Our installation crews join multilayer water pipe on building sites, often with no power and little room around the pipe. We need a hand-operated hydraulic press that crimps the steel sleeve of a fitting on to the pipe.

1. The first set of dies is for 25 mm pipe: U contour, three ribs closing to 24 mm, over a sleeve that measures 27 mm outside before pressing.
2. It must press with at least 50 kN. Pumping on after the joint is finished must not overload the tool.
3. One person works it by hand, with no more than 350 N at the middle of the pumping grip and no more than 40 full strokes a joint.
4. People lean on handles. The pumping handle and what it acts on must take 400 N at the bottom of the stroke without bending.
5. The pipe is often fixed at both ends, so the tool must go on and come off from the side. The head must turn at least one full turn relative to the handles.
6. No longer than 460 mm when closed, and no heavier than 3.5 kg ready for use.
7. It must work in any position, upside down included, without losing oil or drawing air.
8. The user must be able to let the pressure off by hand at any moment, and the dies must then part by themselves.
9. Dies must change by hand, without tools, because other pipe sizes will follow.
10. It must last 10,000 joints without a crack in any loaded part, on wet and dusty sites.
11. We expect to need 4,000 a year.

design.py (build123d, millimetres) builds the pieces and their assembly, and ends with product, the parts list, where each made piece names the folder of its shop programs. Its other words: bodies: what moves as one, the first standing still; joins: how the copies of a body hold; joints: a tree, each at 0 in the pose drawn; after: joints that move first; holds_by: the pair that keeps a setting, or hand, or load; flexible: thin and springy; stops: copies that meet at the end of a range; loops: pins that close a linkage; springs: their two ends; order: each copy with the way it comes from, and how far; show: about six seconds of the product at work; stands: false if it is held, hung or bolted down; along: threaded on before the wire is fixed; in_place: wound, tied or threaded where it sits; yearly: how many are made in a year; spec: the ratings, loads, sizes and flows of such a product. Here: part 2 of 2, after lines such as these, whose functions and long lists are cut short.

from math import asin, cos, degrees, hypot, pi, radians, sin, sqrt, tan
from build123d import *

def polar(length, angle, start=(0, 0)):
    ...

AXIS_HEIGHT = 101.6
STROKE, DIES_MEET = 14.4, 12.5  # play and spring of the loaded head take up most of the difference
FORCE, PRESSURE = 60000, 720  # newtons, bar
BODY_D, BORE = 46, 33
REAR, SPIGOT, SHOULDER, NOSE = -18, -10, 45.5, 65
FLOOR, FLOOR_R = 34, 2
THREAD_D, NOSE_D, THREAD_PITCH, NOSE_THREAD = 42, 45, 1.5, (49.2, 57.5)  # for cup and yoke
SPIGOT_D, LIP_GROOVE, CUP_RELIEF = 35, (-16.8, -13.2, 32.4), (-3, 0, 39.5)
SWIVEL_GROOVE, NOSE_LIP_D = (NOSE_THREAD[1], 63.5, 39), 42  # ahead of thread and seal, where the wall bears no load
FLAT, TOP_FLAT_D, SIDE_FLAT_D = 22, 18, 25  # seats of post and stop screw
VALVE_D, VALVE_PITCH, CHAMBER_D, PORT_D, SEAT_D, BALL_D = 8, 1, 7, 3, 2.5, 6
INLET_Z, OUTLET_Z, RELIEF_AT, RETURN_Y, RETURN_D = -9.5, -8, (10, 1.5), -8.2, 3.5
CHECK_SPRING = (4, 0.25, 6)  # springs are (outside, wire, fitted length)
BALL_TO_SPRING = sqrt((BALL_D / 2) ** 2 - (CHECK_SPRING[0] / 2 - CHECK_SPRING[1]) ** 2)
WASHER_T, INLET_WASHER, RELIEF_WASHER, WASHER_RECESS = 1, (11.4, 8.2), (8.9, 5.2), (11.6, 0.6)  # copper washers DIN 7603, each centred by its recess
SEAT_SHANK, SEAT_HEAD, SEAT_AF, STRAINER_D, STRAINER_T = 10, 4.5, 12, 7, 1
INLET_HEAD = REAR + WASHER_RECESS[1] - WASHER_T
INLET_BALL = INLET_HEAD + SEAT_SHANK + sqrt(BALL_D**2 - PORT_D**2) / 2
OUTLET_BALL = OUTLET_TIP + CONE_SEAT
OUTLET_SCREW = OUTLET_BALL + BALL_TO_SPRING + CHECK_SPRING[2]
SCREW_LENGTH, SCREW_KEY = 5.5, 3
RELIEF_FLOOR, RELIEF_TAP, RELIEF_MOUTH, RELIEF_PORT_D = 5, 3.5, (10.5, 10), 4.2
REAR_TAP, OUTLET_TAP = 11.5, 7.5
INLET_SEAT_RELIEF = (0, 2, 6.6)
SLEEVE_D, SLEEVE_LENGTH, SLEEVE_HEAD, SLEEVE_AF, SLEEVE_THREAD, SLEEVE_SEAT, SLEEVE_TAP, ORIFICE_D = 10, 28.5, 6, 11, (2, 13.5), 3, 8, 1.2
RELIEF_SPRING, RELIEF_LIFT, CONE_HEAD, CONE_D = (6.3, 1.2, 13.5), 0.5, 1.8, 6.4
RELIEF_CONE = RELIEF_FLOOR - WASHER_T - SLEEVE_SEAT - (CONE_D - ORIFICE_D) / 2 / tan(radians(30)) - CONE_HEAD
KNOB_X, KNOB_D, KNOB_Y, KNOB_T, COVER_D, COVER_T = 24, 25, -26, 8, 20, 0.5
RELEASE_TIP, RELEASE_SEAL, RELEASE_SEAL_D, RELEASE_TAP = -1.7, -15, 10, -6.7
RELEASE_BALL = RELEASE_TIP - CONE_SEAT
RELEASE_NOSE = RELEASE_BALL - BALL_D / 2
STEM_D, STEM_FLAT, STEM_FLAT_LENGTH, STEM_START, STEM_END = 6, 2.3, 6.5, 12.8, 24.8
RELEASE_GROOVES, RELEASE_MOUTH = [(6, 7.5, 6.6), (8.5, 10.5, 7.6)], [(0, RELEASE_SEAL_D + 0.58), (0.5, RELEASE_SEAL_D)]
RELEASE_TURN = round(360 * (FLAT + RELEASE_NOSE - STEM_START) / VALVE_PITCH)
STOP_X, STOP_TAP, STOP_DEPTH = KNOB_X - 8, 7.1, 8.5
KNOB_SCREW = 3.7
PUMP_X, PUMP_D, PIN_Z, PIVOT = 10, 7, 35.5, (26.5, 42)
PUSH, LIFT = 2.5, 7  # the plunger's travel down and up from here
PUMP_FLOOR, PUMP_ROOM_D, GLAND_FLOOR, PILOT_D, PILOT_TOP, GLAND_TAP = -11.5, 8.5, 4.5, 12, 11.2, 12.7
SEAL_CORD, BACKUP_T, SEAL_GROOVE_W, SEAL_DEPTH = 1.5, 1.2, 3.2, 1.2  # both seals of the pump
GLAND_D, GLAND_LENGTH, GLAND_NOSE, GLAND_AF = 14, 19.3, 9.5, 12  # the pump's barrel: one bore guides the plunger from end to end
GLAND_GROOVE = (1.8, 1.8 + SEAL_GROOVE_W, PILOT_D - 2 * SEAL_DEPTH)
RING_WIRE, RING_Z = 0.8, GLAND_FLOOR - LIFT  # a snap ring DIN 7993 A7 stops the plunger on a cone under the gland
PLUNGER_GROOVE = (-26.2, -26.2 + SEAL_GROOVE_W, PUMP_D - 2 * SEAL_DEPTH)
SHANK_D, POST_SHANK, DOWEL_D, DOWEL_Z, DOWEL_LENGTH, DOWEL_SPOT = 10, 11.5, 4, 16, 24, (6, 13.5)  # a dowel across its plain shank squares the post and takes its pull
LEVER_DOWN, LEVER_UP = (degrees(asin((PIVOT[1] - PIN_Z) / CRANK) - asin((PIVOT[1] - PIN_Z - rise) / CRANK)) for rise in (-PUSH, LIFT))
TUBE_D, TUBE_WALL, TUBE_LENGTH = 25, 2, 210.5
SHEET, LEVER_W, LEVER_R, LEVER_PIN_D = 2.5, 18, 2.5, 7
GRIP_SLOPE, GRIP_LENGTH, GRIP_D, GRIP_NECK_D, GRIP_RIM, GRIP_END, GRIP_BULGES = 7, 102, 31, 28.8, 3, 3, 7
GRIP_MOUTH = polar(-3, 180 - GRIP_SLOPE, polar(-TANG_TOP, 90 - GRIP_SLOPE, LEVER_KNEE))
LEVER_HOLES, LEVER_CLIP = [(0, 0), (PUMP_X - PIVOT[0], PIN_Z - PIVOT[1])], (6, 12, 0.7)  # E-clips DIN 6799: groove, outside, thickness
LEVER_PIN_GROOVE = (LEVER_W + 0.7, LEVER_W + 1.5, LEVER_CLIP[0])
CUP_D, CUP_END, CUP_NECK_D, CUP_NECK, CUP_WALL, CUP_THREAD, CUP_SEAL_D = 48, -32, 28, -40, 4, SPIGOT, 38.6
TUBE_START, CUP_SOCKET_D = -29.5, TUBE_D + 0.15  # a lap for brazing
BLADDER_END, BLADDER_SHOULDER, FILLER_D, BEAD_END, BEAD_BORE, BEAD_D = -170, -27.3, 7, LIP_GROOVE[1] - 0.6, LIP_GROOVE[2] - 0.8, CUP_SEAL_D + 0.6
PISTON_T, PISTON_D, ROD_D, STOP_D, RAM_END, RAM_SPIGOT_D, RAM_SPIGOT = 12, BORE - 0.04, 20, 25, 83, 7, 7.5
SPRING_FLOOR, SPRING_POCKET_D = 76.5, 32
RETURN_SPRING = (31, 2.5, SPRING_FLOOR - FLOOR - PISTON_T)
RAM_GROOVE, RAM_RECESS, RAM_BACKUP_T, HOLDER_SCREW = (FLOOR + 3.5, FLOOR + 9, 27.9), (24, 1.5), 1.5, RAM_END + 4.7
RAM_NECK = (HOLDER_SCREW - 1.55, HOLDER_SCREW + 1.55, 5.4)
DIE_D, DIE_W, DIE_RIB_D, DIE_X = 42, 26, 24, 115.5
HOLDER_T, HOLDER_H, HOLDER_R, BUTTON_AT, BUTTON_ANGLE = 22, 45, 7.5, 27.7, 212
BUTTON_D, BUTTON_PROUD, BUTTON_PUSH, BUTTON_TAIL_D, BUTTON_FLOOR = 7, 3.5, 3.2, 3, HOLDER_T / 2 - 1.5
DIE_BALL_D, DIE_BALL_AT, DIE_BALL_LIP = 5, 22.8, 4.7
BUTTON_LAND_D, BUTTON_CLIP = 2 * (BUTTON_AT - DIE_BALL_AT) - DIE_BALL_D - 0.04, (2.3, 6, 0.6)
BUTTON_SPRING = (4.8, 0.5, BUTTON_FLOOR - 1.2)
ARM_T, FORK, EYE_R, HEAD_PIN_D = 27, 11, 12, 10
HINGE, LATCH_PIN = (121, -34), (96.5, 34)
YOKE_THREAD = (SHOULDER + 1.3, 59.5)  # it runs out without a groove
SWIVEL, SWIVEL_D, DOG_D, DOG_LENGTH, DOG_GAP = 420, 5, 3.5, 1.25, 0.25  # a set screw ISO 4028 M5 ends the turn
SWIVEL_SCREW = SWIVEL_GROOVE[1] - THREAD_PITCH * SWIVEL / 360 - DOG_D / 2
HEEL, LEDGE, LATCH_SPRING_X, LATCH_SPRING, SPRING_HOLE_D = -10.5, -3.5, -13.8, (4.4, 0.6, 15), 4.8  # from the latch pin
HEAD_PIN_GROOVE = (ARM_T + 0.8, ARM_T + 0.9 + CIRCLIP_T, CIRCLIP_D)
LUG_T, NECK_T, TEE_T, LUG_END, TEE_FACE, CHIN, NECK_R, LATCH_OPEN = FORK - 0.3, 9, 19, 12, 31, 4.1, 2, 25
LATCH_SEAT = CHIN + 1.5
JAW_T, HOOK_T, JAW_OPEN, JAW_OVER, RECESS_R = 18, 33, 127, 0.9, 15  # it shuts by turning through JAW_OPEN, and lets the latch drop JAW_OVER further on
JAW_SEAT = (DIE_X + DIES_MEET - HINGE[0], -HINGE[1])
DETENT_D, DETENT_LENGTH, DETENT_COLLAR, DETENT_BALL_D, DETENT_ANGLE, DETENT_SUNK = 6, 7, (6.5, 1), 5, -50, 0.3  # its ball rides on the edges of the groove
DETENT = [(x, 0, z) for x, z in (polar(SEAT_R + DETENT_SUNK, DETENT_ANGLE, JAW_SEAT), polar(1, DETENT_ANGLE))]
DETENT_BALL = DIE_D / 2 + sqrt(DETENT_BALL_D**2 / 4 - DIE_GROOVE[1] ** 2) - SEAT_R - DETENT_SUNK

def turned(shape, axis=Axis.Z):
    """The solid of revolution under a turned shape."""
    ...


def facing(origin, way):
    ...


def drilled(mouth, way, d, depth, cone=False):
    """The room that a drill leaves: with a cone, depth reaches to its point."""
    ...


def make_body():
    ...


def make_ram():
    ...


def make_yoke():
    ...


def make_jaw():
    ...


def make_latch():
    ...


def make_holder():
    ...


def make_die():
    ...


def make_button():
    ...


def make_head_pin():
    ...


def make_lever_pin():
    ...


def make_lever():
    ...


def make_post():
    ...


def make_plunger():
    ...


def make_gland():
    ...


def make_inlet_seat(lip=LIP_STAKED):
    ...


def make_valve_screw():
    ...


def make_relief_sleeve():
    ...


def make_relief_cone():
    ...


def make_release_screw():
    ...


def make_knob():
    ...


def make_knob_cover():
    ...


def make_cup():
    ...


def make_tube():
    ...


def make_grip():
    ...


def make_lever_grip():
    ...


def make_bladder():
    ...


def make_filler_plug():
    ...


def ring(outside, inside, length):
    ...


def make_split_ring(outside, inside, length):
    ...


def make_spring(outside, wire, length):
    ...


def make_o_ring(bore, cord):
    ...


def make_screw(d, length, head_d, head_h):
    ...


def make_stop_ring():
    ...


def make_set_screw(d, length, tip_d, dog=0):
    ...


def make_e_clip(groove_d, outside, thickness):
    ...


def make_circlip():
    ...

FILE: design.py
def make_strainer():
    with BuildPart() as strainer:
        with BuildSketch():
            Circle(STRAINER_D / 2)
            with GridLocations(1.1, 1.1, 3, 3):
                Rectangle(0.9, 0.9, mode=Mode.SUBTRACT)
        extrude(amount=STRAINER_T)
    return strainer.part

def make_detent():
    with BuildPart() as detent:
        add([turned([(0, d), (length, d)]) for d, length in (DETENT_COLLAR, (DETENT_D, DETENT_LENGTH))])
        add(drilled((0, 0, 0), (0, 0, 1), DETENT_BALL_D, DETENT_LENGTH - 1), mode=Mode.SUBTRACT)
    return detent.part


def at(x, y, z, way=None):
    """A place in the tool's frame; way turns a piece's z axis there."""
    return facing((x, y, z + AXIS_HEIGHT), way) if way else Pos(x, y, z + AXIS_HEIGHT)


def spot(x, y, z):
    return [x, y, z + AXIS_HEIGHT]


AHEAD, BACK, NEAR, FAR, UP, DOWN = [1, 0, 0], [-1, 0, 0], [0, -1, 0], [0, 1, 0], [0, 0, 1], [0, 0, -1]
BUTTON_X, BUTTON_Z = polar(BUTTON_AT, BUTTON_ANGLE, (DIE_X, 0))
SPRING_FOOT = (LATCH_PIN[0] + LATCH_SPRING_X, 0, LATCH_PIN[1] + LATCH_SEAT - LATCH_SPRING[2])
LEVER_PINS = [PIVOT, (PUMP_X, PIN_Z)]

if __name__ == "__main__":
    jaw = at(HINGE[0], 0, HINGE[1]) * Rot(0, JAW_OPEN, 0)
    knob = at(KNOB_X, KNOB_Y, 0) * Rot(90, 0, 0) * Rot(0, 0, -90)
    ball, die, valve_screw, check_spring = Sphere(BALL_D / 2), make_die(), make_valve_screw(), make_spring(*CHECK_SPRING)
    head_pin, circlip, lever_pin, lever_clip = make_head_pin(), make_circlip(), make_lever_pin(), make_e_clip(*LEVER_CLIP)
    die_ball_x, die_ball_z = polar(DIE_BALL_AT, BUTTON_ANGLE, (DIE_X, 0))
    assembly = Compound(children=[
        at(0, 0, 0) * make_body(),  # Body-1
        at(0, 0, 0) * make_cup(),  # Handle cup-1
        at(TUBE_START, 0, 0, BACK) * make_tube(),  # Handle tube-1
        at(TUBE_START - TUBE_LENGTH - GRIP_END + GRIP_LENGTH, 0, 0, BACK) * make_grip(),  # Grip-1
        at(GRIP_MOUTH[0], 0, GRIP_MOUTH[1]) * Rot(0, GRIP_SLOPE - 90, 0) * make_lever_grip(),  # Lever grip-1
        at(0, 0, 0) * make_bladder(),  # Bladder-1

        at(BLADDER_END, 0, 0, AHEAD) * make_filler_plug(),  # Filler plug-1
        at(INLET_HEAD, 0, INLET_Z, AHEAD) * make_inlet_seat(),  # Inlet seat-1
        at(INLET_HEAD, 0, INLET_Z, AHEAD) * ring(*INLET_WASHER, WASHER_T),  # Copper washer-1
        at(INLET_HEAD - SEAT_HEAD, 0, INLET_Z, AHEAD) * make_strainer(),  # Strainer-1
        at(INLET_BALL, 0, INLET_Z) * ball,  # Valve ball-1
        at(OUTLET_BALL, 0, OUTLET_Z) * ball,  # Valve ball-2
        at(KNOB_X, RELEASE_BALL, 0) * ball,  # Valve ball-3
        *[at(x + BALL_TO_SPRING, 0, z, AHEAD) * check_spring for x, z in ((INLET_BALL, INLET_Z), (OUTLET_BALL, OUTLET_Z))],  # Check spring
        at(OUTLET_SCREW, 0, OUTLET_Z, AHEAD) * valve_screw,  # Valve screw-1
        at(RELIEF_FLOOR, *RELIEF_AT, BACK) * ring(*RELIEF_WASHER, WASHER_T),  # Relief washer-1
        at(RELIEF_FLOOR - WASHER_T, *RELIEF_AT, BACK) * make_relief_sleeve(),  # Relief sleeve-1
        at(RELIEF_CONE - RELIEF_SPRING[2], *RELIEF_AT, BACK) * valve_screw,  # Valve screw-2
        at(RELIEF_CONE, *RELIEF_AT, AHEAD) * make_relief_cone(),  # Relief cone-1
        at(RELIEF_CONE, *RELIEF_AT, BACK) * make_spring(*RELIEF_SPRING),  # Relief spring-1
        knob * Pos(0, 0, KNOB_Y - RELEASE_NOSE) * make_release_screw(),  # Release screw-1
        at(KNOB_X, RELEASE_NOSE - sum(RELEASE_GROOVES[1][:2]) / 2, 0, NEAR) * make_o_ring(7.5, 1.5),  # Release O-ring-1
        at(STOP_X, -FLAT, 0, NEAR) * make_screw(4, 6, 8, 3.1),  # Stop screw-1
        knob * make_knob(),  # Knob-1
        knob * facing((STEM_FLAT + 8, 0, KNOB_SCREW), AHEAD) * make_set_screw(4, 8, 3.1),  # Knob set screw-1
        knob * Pos(0, 0, KNOB_T - COVER_T) * make_knob_cover(),  # Knob cover-1
        at(PUMP_X, 0, PIN_Z + PLUNGER_GROOVE[0] + 1) * make_o_ring(4.5, SEAL_CORD),  # Pump O-ring-1
        at(PUMP_X, 0, PIN_Z + PLUNGER_GROOVE[1] - BACKUP_T) * make_split_ring(PUMP_D, PLUNGER_GROOVE[2], BACKUP_T),  # Pump backup ring-1
        at(PUMP_X, 0, GLAND_FLOOR + GLAND_GROOVE[0] + 1) * make_o_ring(9.5, SEAL_CORD),  # Gland O-ring-1
        at(PUMP_X, 0, GLAND_FLOOR + GLAND_GROOVE[1] - BACKUP_T) * make_split_ring(PILOT_D, GLAND_GROOVE[2], BACKUP_T),  # Gland backup ring-1
        at(PUMP_X, 0, RING_Z) * make_stop_ring(),  # Stop ring-1
        at(PUMP_X, 0, GLAND_FLOOR) * make_gland(),  # Gland-1
        at(PUMP_X, 0, PIN_Z) * make_plunger(),  # Plunger-1
        at(PIVOT[0], 0, FLAT) * make_post(),  # Post-1
        at(PIVOT[0], DOWEL_SPOT[1], DOWEL_Z, NEAR) * turned([(0, DOWEL_D - 0.8), (0.4, DOWEL_D), (DOWEL_LENGTH - 0.4, DOWEL_D), (DOWEL_LENGTH, DOWEL_D - 0.8)]),  # Post dowel-1
        at(PIVOT[0], 0, PIVOT[1]) * make_lever(),  # Lever-1
        *[at(x, -LEVER_W / 2, z, FAR) * lever_pin for x, z in LEVER_PINS],  # Lever pin
        *[at(x, LEVER_PIN_GROOVE[0] + 0.05 - LEVER_W / 2, z) * Rot(-90, 0, 0) * lever_clip for x, z in LEVER_PINS],  # Lever clip
        at(0, 0, 0) * make_ram(),  # Ram-1
        at(RAM_GROOVE[0] + 2, 0, 0, AHEAD) * make_o_ring(27.5, 3),  # Ram O-ring-1
        at(RAM_GROOVE[1], 0, 0, BACK) * make_split_ring(BORE, RAM_GROOVE[2], RAM_BACKUP_T),  # Ram backup ring-1
        at(FLOOR + PISTON_T, 0, 0, AHEAD) * make_spring(*RETURN_SPRING),  # Return spring-1
        at(0, 0, 0) * make_yoke(),  # Yoke-1
        at(SWIVEL_SCREW, SWIVEL_GROOVE[2] / 2 + DOG_GAP + 6, 0, FAR) * make_set_screw(SWIVEL_D, 6, DOG_D, DOG_LENGTH),  # Swivel screw-1
        at(DIE_X, 0, 0) * make_holder(),  # Die holder-1
        at(HOLDER_SCREW, 0, RAM_NECK[2] / 2 + 8) * make_set_screw(3, 8, 2.3),  # Holder screw-1
        at(die_ball_x, 0, die_ball_z) * Sphere(DIE_BALL_D / 2),  # Die ball-1
        at(BUTTON_X, 0, BUTTON_Z, FAR) * make_button(),  # Die button-1
        at(BUTTON_X, BUTTON_FLOOR, BUTTON_Z, NEAR) * make_spring(*BUTTON_SPRING),  # Button spring-1
        at(BUTTON_X, HOLDER_T / 2 + 0.05, BUTTON_Z) * Rot(-90, 0, 0) * make_e_clip(*BUTTON_CLIP),  # Button clip-1
        at(DIE_X, 0, 0) * Rot(90, 0, 0) * die,  # Die-1
        jaw * Pos(JAW_SEAT[0], 0, JAW_SEAT[1]) * Rot(90, 0, 180) * die,  # Die-2
        jaw * make_jaw(),  # Jaw-1
        jaw * facing(*DETENT) * make_detent(),  # Ball plunger-1
        jaw * facing(*DETENT) * Pos(0, 0, DETENT_BALL) * Sphere(DETENT_BALL_D / 2),  # Plunger ball-1
        at(LATCH_PIN[0], 0, LATCH_PIN[1]) * make_latch(),  # Latch-1
        at(*SPRING_FOOT) * make_spring(*LATCH_SPRING),  # Latch spring-1
        *[at(x, ARM_T / 2, z, NEAR) * head_pin for x, z in (HINGE, LATCH_PIN)],  # Head pin
        *[at(x, ARM_T / 2 - HEAD_PIN_GROOVE[0] - 0.05, z) * Rot(90, 0, 0) * Rot(0, 0, turn) * circlip for (x, z), turn in ((HINGE, 205), (LATCH_PIN, 168))],  # Circlip
    ])


def made(name, material, finish, **more):
    return {name: {"folder": name.lower().replace(" ", "_"), "material": material, "finish": finish, **more}}


def thread(male, d, pitch, start, end):
    return {"male": male, "d": d, "pitch": pitch, "from": start, "to": end}


def put(copies, way, travel, **more):
    return {"put": copies if isinstance(copies, list) else [copies], "from": way, "travel": travel, **more}


ALLOY, CASE, FREE, BLACK, NICKEL, RED = "alloy steel 42CrMo4", "case-hardening steel 16MnCr5", "free-cutting steel 11SMnPb30", "blackened steel", "nickel", "#d0141e paint"
BALL_WAY = [polar(1, BUTTON_ANGLE)[0], 0, polar(1, BUTTON_ANGLE)[1]]
DETENT_WAY = [polar(1, DETENT_ANGLE - JAW_OPEN)[0], 0, polar(1, DETENT_ANGLE - JAW_OPEN)[1]]
VALVE_LIFT = 1

product = {
    "name": "Hand hydraulic pipe press",
    "yearly": 4000,
    "pieces": {
        **made("Body", ALLOY, BLACK, threads=[
            thread(True, THREAD_D, THREAD_PITCH, [SPIGOT, 0, 0], [CUP_RELIEF[0], 0, 0]), thread(True, NOSE_D, THREAD_PITCH, [NOSE_THREAD[0], 0, 0], [NOSE_THREAD[1], 0, 0]),
            thread(False, GLAND_D, 1, [PUMP_X, 0, FLAT], [PUMP_X, 0, GLAND_TAP]), thread(False, SLEEVE_D, VALVE_PITCH, [REAR + RELIEF_MOUTH[1], *RELIEF_AT], [RELIEF_TAP, *RELIEF_AT]),
            thread(False, VALVE_D, VALVE_PITCH, [REAR + WASHER_RECESS[1], 0, INLET_Z], [REAR + REAR_TAP, 0, INLET_Z]),
            thread(False, VALVE_D, VALVE_PITCH, [FLOOR, 0, OUTLET_Z], [FLOOR - OUTLET_TAP, 0, OUTLET_Z]), thread(False, VALVE_D, VALVE_PITCH, [KNOB_X, RELEASE_SEAL, 0], [KNOB_X, RELEASE_TAP, 0])]),
        **made("Handle cup", "mild steel S235", RED, threads=[thread(False, THREAD_D, THREAD_PITCH, [0, 0, 0], [CUP_THREAD, 0, 0])]),
        **made("Handle tube", "mild steel S235", RED),
        **made("Grip", "rubber NBR", "black rubber"),
        **made("Lever grip", "rubber NBR", "black rubber"),
        **made("Bladder", "rubber NBR", "black rubber"),
        **made("Filler plug", "rubber NBR", "black rubber"),
        **made("Inlet seat", ALLOY, BLACK, set=True, threads=[thread(True, VALVE_D, VALVE_PITCH, [0, 0, INLET_SEAT_RELIEF[1]], [0, 0, SEAT_SHANK])]),
        **made("Valve screw", FREE, BLACK, threads=[thread(True, VALVE_D, VALVE_PITCH, [0, 0, 0], [0, 0, SCREW_LENGTH])]),
        **made("Relief sleeve", ALLOY, BLACK, threads=[thread(True, SLEEVE_D, VALVE_PITCH, *[[0, 0, z] for z in SLEEVE_THREAD]), thread(False, VALVE_D, VALVE_PITCH, [0, 0, SLEEVE_LENGTH], [0, 0, SLEEVE_LENGTH - SLEEVE_TAP])]),
        **made("Relief cone", "bearing steel 100Cr6", "steel"),
        **made("Release screw", ALLOY, BLACK, threads=[thread(True, VALVE_D, VALVE_PITCH, [0, 0, 0], [0, 0, RELEASE_GROOVES[0][0]])]),
        **made("Knob", "aluminium 6061-T6", "aluminium"),
        **made("Knob cover", "PC", "black plastic"),
        **made("Gland", CASE, BLACK, threads=[thread(True, GLAND_D, 1, [0, 0, GLAND_NOSE], [0, 0, FLAT - GLAND_FLOOR])]),
        **made("Plunger", CASE, BLACK),
        **made("Post", ALLOY, BLACK),
        **made("Lever", "structural steel S355", RED),
        **made("Lever pin", CASE, BLACK),
        **made("Ram", ALLOY, BLACK),
        **made("Yoke", ALLOY, NICKEL, threads=[thread(False, NOSE_D, THREAD_PITCH, *[[x, 0, 0] for x in YOKE_THREAD])]),
        **made("Jaw", ALLOY, NICKEL),
        **made("Latch", ALLOY, NICKEL),
        **made("Head pin", ALLOY, BLACK),
        **made("Die holder", ALLOY, NICKEL),
        **made("Die", "tool steel O1", BLACK),
        **made("Die button", FREE, BLACK),
        **made("Return spring", "spring steel", "steel"),
        **made("Relief spring", "spring steel", "steel"),
        **made("Check spring", "spring steel", "steel"),
        **made("Latch spring", "spring steel", BLACK),
        **made("Button spring", "spring steel", "steel"),
        "Valve ball": {"bought": "BALL 6"},
        "Die ball": {"bought": "BALL 5"},
        # The O-rings are of 90 Shore A
        "Ram O-ring": {"bought": "ORING 27.5x3", "material": "rubber NBR"},
        "Pump O-ring": {"bought": "ORING 4.5x1.5", "material": "rubber NBR"},
        "Gland O-ring": {"bought": "ORING 9.5x1.5", "material": "rubber NBR"},
        "Release O-ring": {"bought": "ORING 7.5x1.5", "material": "rubber NBR"},
        "Ram backup ring": {"bought": "split nylon backup ring 27.9 x 33 x 1.5", "material": "PA6", "finish": "white plastic", "flexible": True},
        "Pump backup ring": {"bought": "split nylon backup ring 4.6 x 7 x 1.2", "material": "PA6", "finish": "white plastic", "flexible": True},
        "Gland backup ring": {"bought": "split nylon backup ring 9.6 x 12 x 1.2", "material": "PA6", "finish": "white plastic", "flexible": True},
        "Copper washer": {"bought": "copper sealing washer DIN 7603 A 8 x 11.5", "material": "copper", "finish": "copper"},
        "Relief washer": {"bought": "copper sealing washer DIN 7603 A 5 x 9", "material": "copper", "finish": "copper"},
        "Post dowel": {"bought": "ISO2338 4x24"},
        "Strainer": {"bought": "rimmed wire mesh strainer disc 7 x 1", "material": "stainless steel 304", "finish": "steel"},
        "Ball plunger": {"bought": "collared ball spring plunger 6 x 7", "material": "stainless steel 304", "finish": "steel"},
        "Plunger ball": {"bought": "collared ball spring plunger 6 x 7", "material": "stainless steel 420", "finish": "steel"},
        "Circlip": {"bought": "circlip DIN 471 10 x 1", "material": "spring steel", "finish": BLACK, "flexible": True},
        "Stop ring": {"bought": "round wire snap ring DIN 7993 A7", "material": "spring steel", "finish": "steel"},
        "Lever clip": {"bought": "DIN6799 6", "finish": BLACK},
        "Button clip": {"bought": "DIN6799 2.3", "finish": BLACK},
        "Stop screw": {"bought": "ISO7045 M4x6", "finish": BLACK},  # class 8.8
        "Holder screw": {"bought": "ISO4026 M3x8", "finish": BLACK},
        "Knob set screw": {"bought": "ISO4026 M4x8", "finish": BLACK},
        "Swivel screw": {"bought": "dog point set screw ISO 4028 M5 x 6", "material": ALLOY, "finish": BLACK, "threads": [thread(True, SWIVEL_D, 0.8, [0, 0, 0], [0, 0, DOG_LENGTH - 6])]},
    },
    "bodies": {
        "body": ["Body-1"],
        "lever": ["Lever-1", "Lever grip-1", "Lever pin-1", "Lever pin-2", "Lever clip-1", "Lever clip-2"],  # these pins and the head's are free to turn
        "plunger": ["Plunger-1", "Stop ring-1", "Pump O-ring-1", "Pump backup ring-1"],
        "knob": ["Release screw-1", "Release O-ring-1", "Knob-1", "Knob set screw-1", "Knob cover-1"],
        "inlet ball": ["Valve ball-1"],
        "outlet ball": ["Valve ball-2"],
        "release ball": ["Valve ball-3"],
        "relief cone": ["Relief cone-1"],
        "head": ["Yoke-1", "Swivel screw-1", "Head pin-1", "Head pin-2", "Circlip-1", "Circlip-2", "Latch spring-1", "Return spring-1"],
        "ram": ["Ram-1", "Ram O-ring-1", "Ram backup ring-1", "Die holder-1", "Holder screw-1", "Die ball-1", "Die-1", "Button spring-1"],  # the ball draws back when the button frees it
        "button": ["Die button-1", "Button clip-1"],
        "jaw": ["Jaw-1", "Die-2", "Ball plunger-1", "Plunger ball-1"],  # the ball gives as a die slides in
        "latch": ["Latch-1"],
    },
    "joins": [
        ["Handle tube-1", "Handle cup-1", "braze"],  # with copper, in a furnace
        ["Grip-1", "Handle tube-1", "press"],
        ["Lever grip-1", "Lever-1", "glue"],  # stretched on over grip cement
        ["Post dowel-1", "Body-1", "press"],
        ["Bladder-1", "Body-1", "press"],  # its bead is stretched into the groove, and the cup squeezes it there
        ["Filler plug-1", "Bladder-1", "press"],
        ["Inlet seat-1", "Strainer-1", "stake"],
        ["Knob cover-1", "Knob-1", "glue"],
        ["Ball plunger-1", "Jaw-1", "glue"],  # retaining compound
        ["Post-1", "Body-1", "glue"],  # retaining compound
        ["Swivel screw-1", "Yoke-1", "glue"],  # from here on: thread locker
        ["Gland-1", "Body-1", "glue"],
        ["Inlet seat-1", "Body-1", "glue"],
        ["Relief sleeve-1", "Body-1", "glue"],
        ["Holder screw-1", "Die holder-1", "glue"],
        ["Stop screw-1", "Body-1", "glue"],
        ["Knob set screw-1", "Knob-1", "glue"],
        ["Valve screw-1", "Body-1", "glue"],
        ["Valve screw-2", "Relief sleeve-1", "glue"],
    ],

    "joints": [
        {"name": "lever", "type": "hinge", "on": "body", "moves": "lever", "at": spot(PIVOT[0], 0, PIVOT[1]), "axis": FAR, "range": [LEVER_DOWN, LEVER_UP], "holds_by": "hand"},
        {"name": "plunger", "type": "slide", "on": "body", "moves": "plunger", "at": spot(PUMP_X, 0, 0), "axis": UP, "range": [-PUSH, LIFT]},
        {"name": "release", "type": "screw", "on": "body", "moves": "knob", "at": spot(KNOB_X, -FLAT, 0), "axis": NEAR, "pitch": VALVE_PITCH, "range": [0, RELEASE_TURN]},
        # Balls and cone lift only as far as the oil pushes them
        {"name": "inlet", "type": "slide", "on": "body", "moves": "inlet ball", "at": spot(INLET_BALL, 0, INLET_Z), "axis": AHEAD, "range": [0, VALVE_LIFT], "holds_by": "load"},
        {"name": "outlet", "type": "slide", "on": "body", "moves": "outlet ball", "at": spot(OUTLET_BALL, 0, OUTLET_Z), "axis": AHEAD, "range": [0, VALVE_LIFT], "holds_by": "load"},
        {"name": "drain", "type": "slide", "on": "body", "moves": "release ball", "at": spot(KNOB_X, RELEASE_BALL, 0), "axis": NEAR, "range": [0, VALVE_LIFT], "after": {"release": RELEASE_TURN}, "holds_by": "load"},
        {"name": "relief", "type": "slide", "on": "body", "moves": "relief cone", "at": spot(RELIEF_CONE, *RELIEF_AT), "axis": BACK, "range": [0, RELIEF_LIFT], "holds_by": "load"},
        # The drag of the ram's seal and of the spring-loaded thread together keep the head where it is turned
        {"name": "swivel", "type": "screw", "on": "body", "moves": "head", "at": spot(NOSE, 0, 0), "axis": AHEAD, "pitch": THREAD_PITCH, "range": [0, SWIVEL], "holds_by": ["Ram O-ring-1", "Body-1"]},
        # Oil couples the ram to the plunger, 0.4 mm a stroke
        {"name": "ram", "type": "slide", "on": "head", "moves": "ram", "at": spot(FLOOR, 0, 0), "axis": AHEAD, "range": [0, STROKE], "holds_by": "load"},
        {"name": "button", "type": "slide", "on": "ram", "moves": "button", "at": spot(BUTTON_X, 0, BUTTON_Z), "axis": FAR, "range": [0, BUTTON_PUSH]},
        {"name": "latch", "type": "hinge", "on": "head", "moves": "latch", "at": spot(LATCH_PIN[0], 0, LATCH_PIN[1]), "axis": NEAR, "range": [0, LATCH_OPEN]},
        # Pushed shut, the jaw also lifts the latch by its ramp
        {"name": "jaw", "type": "hinge", "on": "head", "moves": "jaw", "at": spot(HINGE[0], 0, HINGE[1]), "axis": NEAR, "range": [0, JAW_OPEN + JAW_OVER], "after": {"latch": LATCH_OPEN}, "holds_by": "hand"},
    ],
    "loops": [{"between": ["plunger", "lever"], "type": "slot", "at": spot(PUMP_X, 0, PIN_Z), "axis": FAR, "along": AHEAD}],
    "stops": [
        {"joint": "lever", "at": LEVER_DOWN, "between": ["Plunger-1", "Gland-1"]},
        {"joint": "lever", "at": LEVER_UP, "between": ["Stop ring-1", "Gland-1"]},
        {"joint": "release", "at": 0, "between": ["Release screw-1", "Valve ball-3"]},
        {"joint": "release", "at": RELEASE_TURN, "between": ["Release screw-1", "Stop screw-1"]},
        {"joint": "swivel", "at": 0, "between": ["Yoke-1", "Body-1"]},
        {"joint": "swivel", "at": SWIVEL, "between": ["Swivel screw-1", "Body-1"]},
        {"joint": "ram", "at": 0, "between": ["Ram-1", "Body-1"]},  # with the head turned over 120 degrees, the holder rests on the throat instead
        {"joint": "ram", "at": STROKE, "between": ["Ram-1", "Yoke-1"]},  # with the jaw shut, the dies meet first
        {"joint": "latch", "at": 0, "between": ["Latch-1", "Yoke-1"]},
        {"joint": "latch", "at": LATCH_OPEN, "between": ["Latch-1", "Yoke-1"]},
        {"joint": "jaw", "at": 0, "between": ["Jaw-1", "Yoke-1"]},
    ],
    "springs": [
        {"copy": "Return spring-1", "from": ["ram", spot(FLOOR + PISTON_T, 0, 0)], "to": ["head", spot(SPRING_FLOOR, 0, 0)]},
        {"copy": "Latch spring-1", "from": ["head", spot(*SPRING_FOOT)], "to": ["latch", spot(SPRING_FOOT[0], 0, LATCH_PIN[1] + LATCH_SEAT)]},
        {"copy": "Button spring-1", "from": ["ram", spot(BUTTON_X, BUTTON_FLOOR, BUTTON_Z)], "to": ["button", spot(BUTTON_X, BUTTON_FLOOR - BUTTON_SPRING[2], BUTTON_Z)]},
        {"copy": "Check spring-1", "from": ["inlet ball", spot(INLET_BALL + BALL_TO_SPRING, 0, INLET_Z)], "to": ["body", spot(INLET_BALL + BALL_TO_SPRING + CHECK_SPRING[2], 0, INLET_Z)]},
        {"copy": "Check spring-2", "from": ["outlet ball", spot(OUTLET_BALL + BALL_TO_SPRING, 0, OUTLET_Z)], "to": ["body", spot(OUTLET_SCREW, 0, OUTLET_Z)]},
        {"copy": "Relief spring-1", "from": ["relief cone", spot(RELIEF_CONE, *RELIEF_AT)], "to": ["body", spot(RELIEF_CONE - RELIEF_SPRING[2], *RELIEF_AT)]},
    ],
    "order": [
        {"put": ["Body-1"]},
        # Each ball is struck once with a punch, to coin its seat
        put("Valve ball-2", AHEAD, 55), put("Check spring-2", AHEAD, 50), put("Valve screw-1", AHEAD, 45),
        put("Check spring-1", BACK, 25), put("Valve ball-1", BACK, 20), put("Copper washer-1", BACK, 10),
        {"group": "inlet", "steps": [{"put": ["Inlet seat-1"]}, put("Strainer-1", BACK, 10)]}, put("@inlet", BACK, 15),
        {"group": "relief", "steps": [{"put": ["Relief sleeve-1"]}, put("Relief cone-1", BACK, 35), put("Relief spring-1", BACK, 30), put("Valve screw-2", BACK, 15)]},  # seated, leak-tested and set on a test pump, then locked
        put("Relief washer-1", BACK, 30), put("@relief", BACK, 30),
        put("Valve ball-3", NEAR, 25),
        {"group": "release", "steps": [{"put": ["Release screw-1"]}, put("Release O-ring-1", NEAR, 20)]},
        put("@release", NEAR, 20), put("Stop screw-1", NEAR, 20), put("Knob-1", NEAR, 15), put("Knob set screw-1", DOWN, 15), put("Knob cover-1", NEAR, 10),
        {"group": "pump", "steps": [{"put": ["Plunger-1"]}, put("Pump backup ring-1", DOWN, 20), put("Pump O-ring-1", DOWN, 20), put("Gland-1", DOWN, 35), put("Gland backup ring-1", DOWN, 20), put("Gland O-ring-1", DOWN, 20), {"put": ["Stop ring-1"], "in_place": "opened"}]},
        put("@pump", UP, 35), put("Post-1", UP, 15), put("Post dowel-1", FAR, 35),
        {"group": "piston", "steps": [{"put": ["Ram-1"]}, put("Ram backup ring-1", BACK, 15), put("Ram O-ring-1", BACK, 15)]},
        put("@piston", AHEAD, 40), put("Return spring-1", AHEAD, 50), put("Yoke-1", AHEAD, 55), put("Swivel screw-1", FAR, 15),
        {"group": "holder", "steps": [{"put": ["Die holder-1"]}, put("Die ball-1", BALL_WAY, 20), put("Button spring-1", NEAR, 25), put("Die button-1", NEAR, 25), put("Button clip-1", BACK, 10)]},
        put("@holder", AHEAD, 60), put("Holder screw-1", UP, 45),
        put("Die-1", NEAR, 30, aside={"Die button-1": [0, BUTTON_PUSH, 0], "Button clip-1": [0, BUTTON_PUSH, 0], "Die ball-1": [0.8 * v for v in BALL_WAY]}),
        put("Latch spring-1", UP, 30), put("Latch-1", UP, 30), put("Head pin-2", FAR, 35), put("Circlip-2", NEAR, 10),
        {"group": "jaw", "steps": [{"put": ["Jaw-1"]}, put(["Ball plunger-1", "Plunger ball-1"], [-v for v in DETENT_WAY], 12), put("Die-2", NEAR, 35, aside={"Plunger ball-1": DETENT_WAY})]},
        put("@jaw", DOWN, 30), put("Head pin-1", FAR, 35), put("Circlip-1", NEAR, 10),
        put("Lever-1", UP, 30), put(["Lever pin-1", "Lever pin-2"], NEAR, 25), put(["Lever clip-1", "Lever clip-2"], BACK, 6),
        put("Bladder-1", BACK, 20), put("Filler plug-1", BACK, 15),  # between these, the tool is filled with oil and bled
        {"group": "handle", "steps": [{"put": ["Handle cup-1"]}, put("Handle tube-1", BACK, 15)]},
        put("@handle", BACK, 180), put("Grip-1", BACK, 105), put("Lever grip-1", [-cos(radians(GRIP_SLOPE)), 0, sin(radians(GRIP_SLOPE))], 105),
    ],
    "show": [
        {"move": {"latch": LATCH_OPEN}, "seconds": 0.3},
        {"move": {"jaw": JAW_OPEN + JAW_OVER}, "seconds": 0.9},
        {"move": {"latch": 0}, "seconds": 0.2},
        {"move": {"jaw": JAW_OPEN}, "seconds": 0.1},
        *[step for k in (1, 2, 3) for step in ({"move": {"lever": LEVER_UP}, "seconds": 0.5}, {"move": {"lever": LEVER_DOWN, "ram": k * DIES_MEET / 3}, "seconds": 0.5})],
        {"move": {"release": RELEASE_TURN}, "seconds": 0.5},
        {"move": {"ram": 0, "lever": 0, "jaw": JAW_OPEN + JAW_OVER}, "seconds": 0.7},
        {"move": {"latch": LATCH_OPEN, "release": 0}, "seconds": 0.3},
        {"move": {"jaw": 0}, "seconds": 0.7},
    ],
    "stands": False,
    "spec": {
        "size": [420, None, None],
        "grams": 2800,
        "work": [{"drive": "lever", "by": "arm", "out": "plunger", "travel": PUSH + LIFT, "newtons": round(PRESSURE / 10 * pi * PUMP_D**2 / 4)}],
        "loads": [
            {"in": "Body-1", "bar": PRESSURE},
            {"joint": "lever", "newtons": 400},
            {"on": "Die-1", "newtons": FORCE, "way": BACK},
        ],
        "flows": [
            {"of": "oil", "bar": 1, "in": spot(-40, 0, 0), "out": spot(PUMP_X, 0, INLET_Z), "open": {"inlet": VALVE_LIFT}, "shut": {"inlet": 0}, "bore": 1.5},
            {"of": "oil", "bar": PRESSURE, "in": spot(PUMP_X, 0, OUTLET_Z), "out": spot(FLOOR + 0.7, 0, 0), "open": {"outlet": VALVE_LIFT}, "shut": {"outlet": 0}, "bore": 1.5},
            {"of": "oil", "bar": PRESSURE, "in": spot(FLOOR + 0.7, 0, 0), "out": spot(-40, 0, 0), "open": {"release": RELEASE_TURN, "drain": VALVE_LIFT}, "shut": {"release": 0}},
            {"of": "oil", "bar": PRESSURE, "in": spot(FLOOR + 0.7, 0, 0), "out": spot(-40, 0, 0), "open": {"relief": RELIEF_LIFT}, "shut": {"relief": 0}},
        ],
    },
}
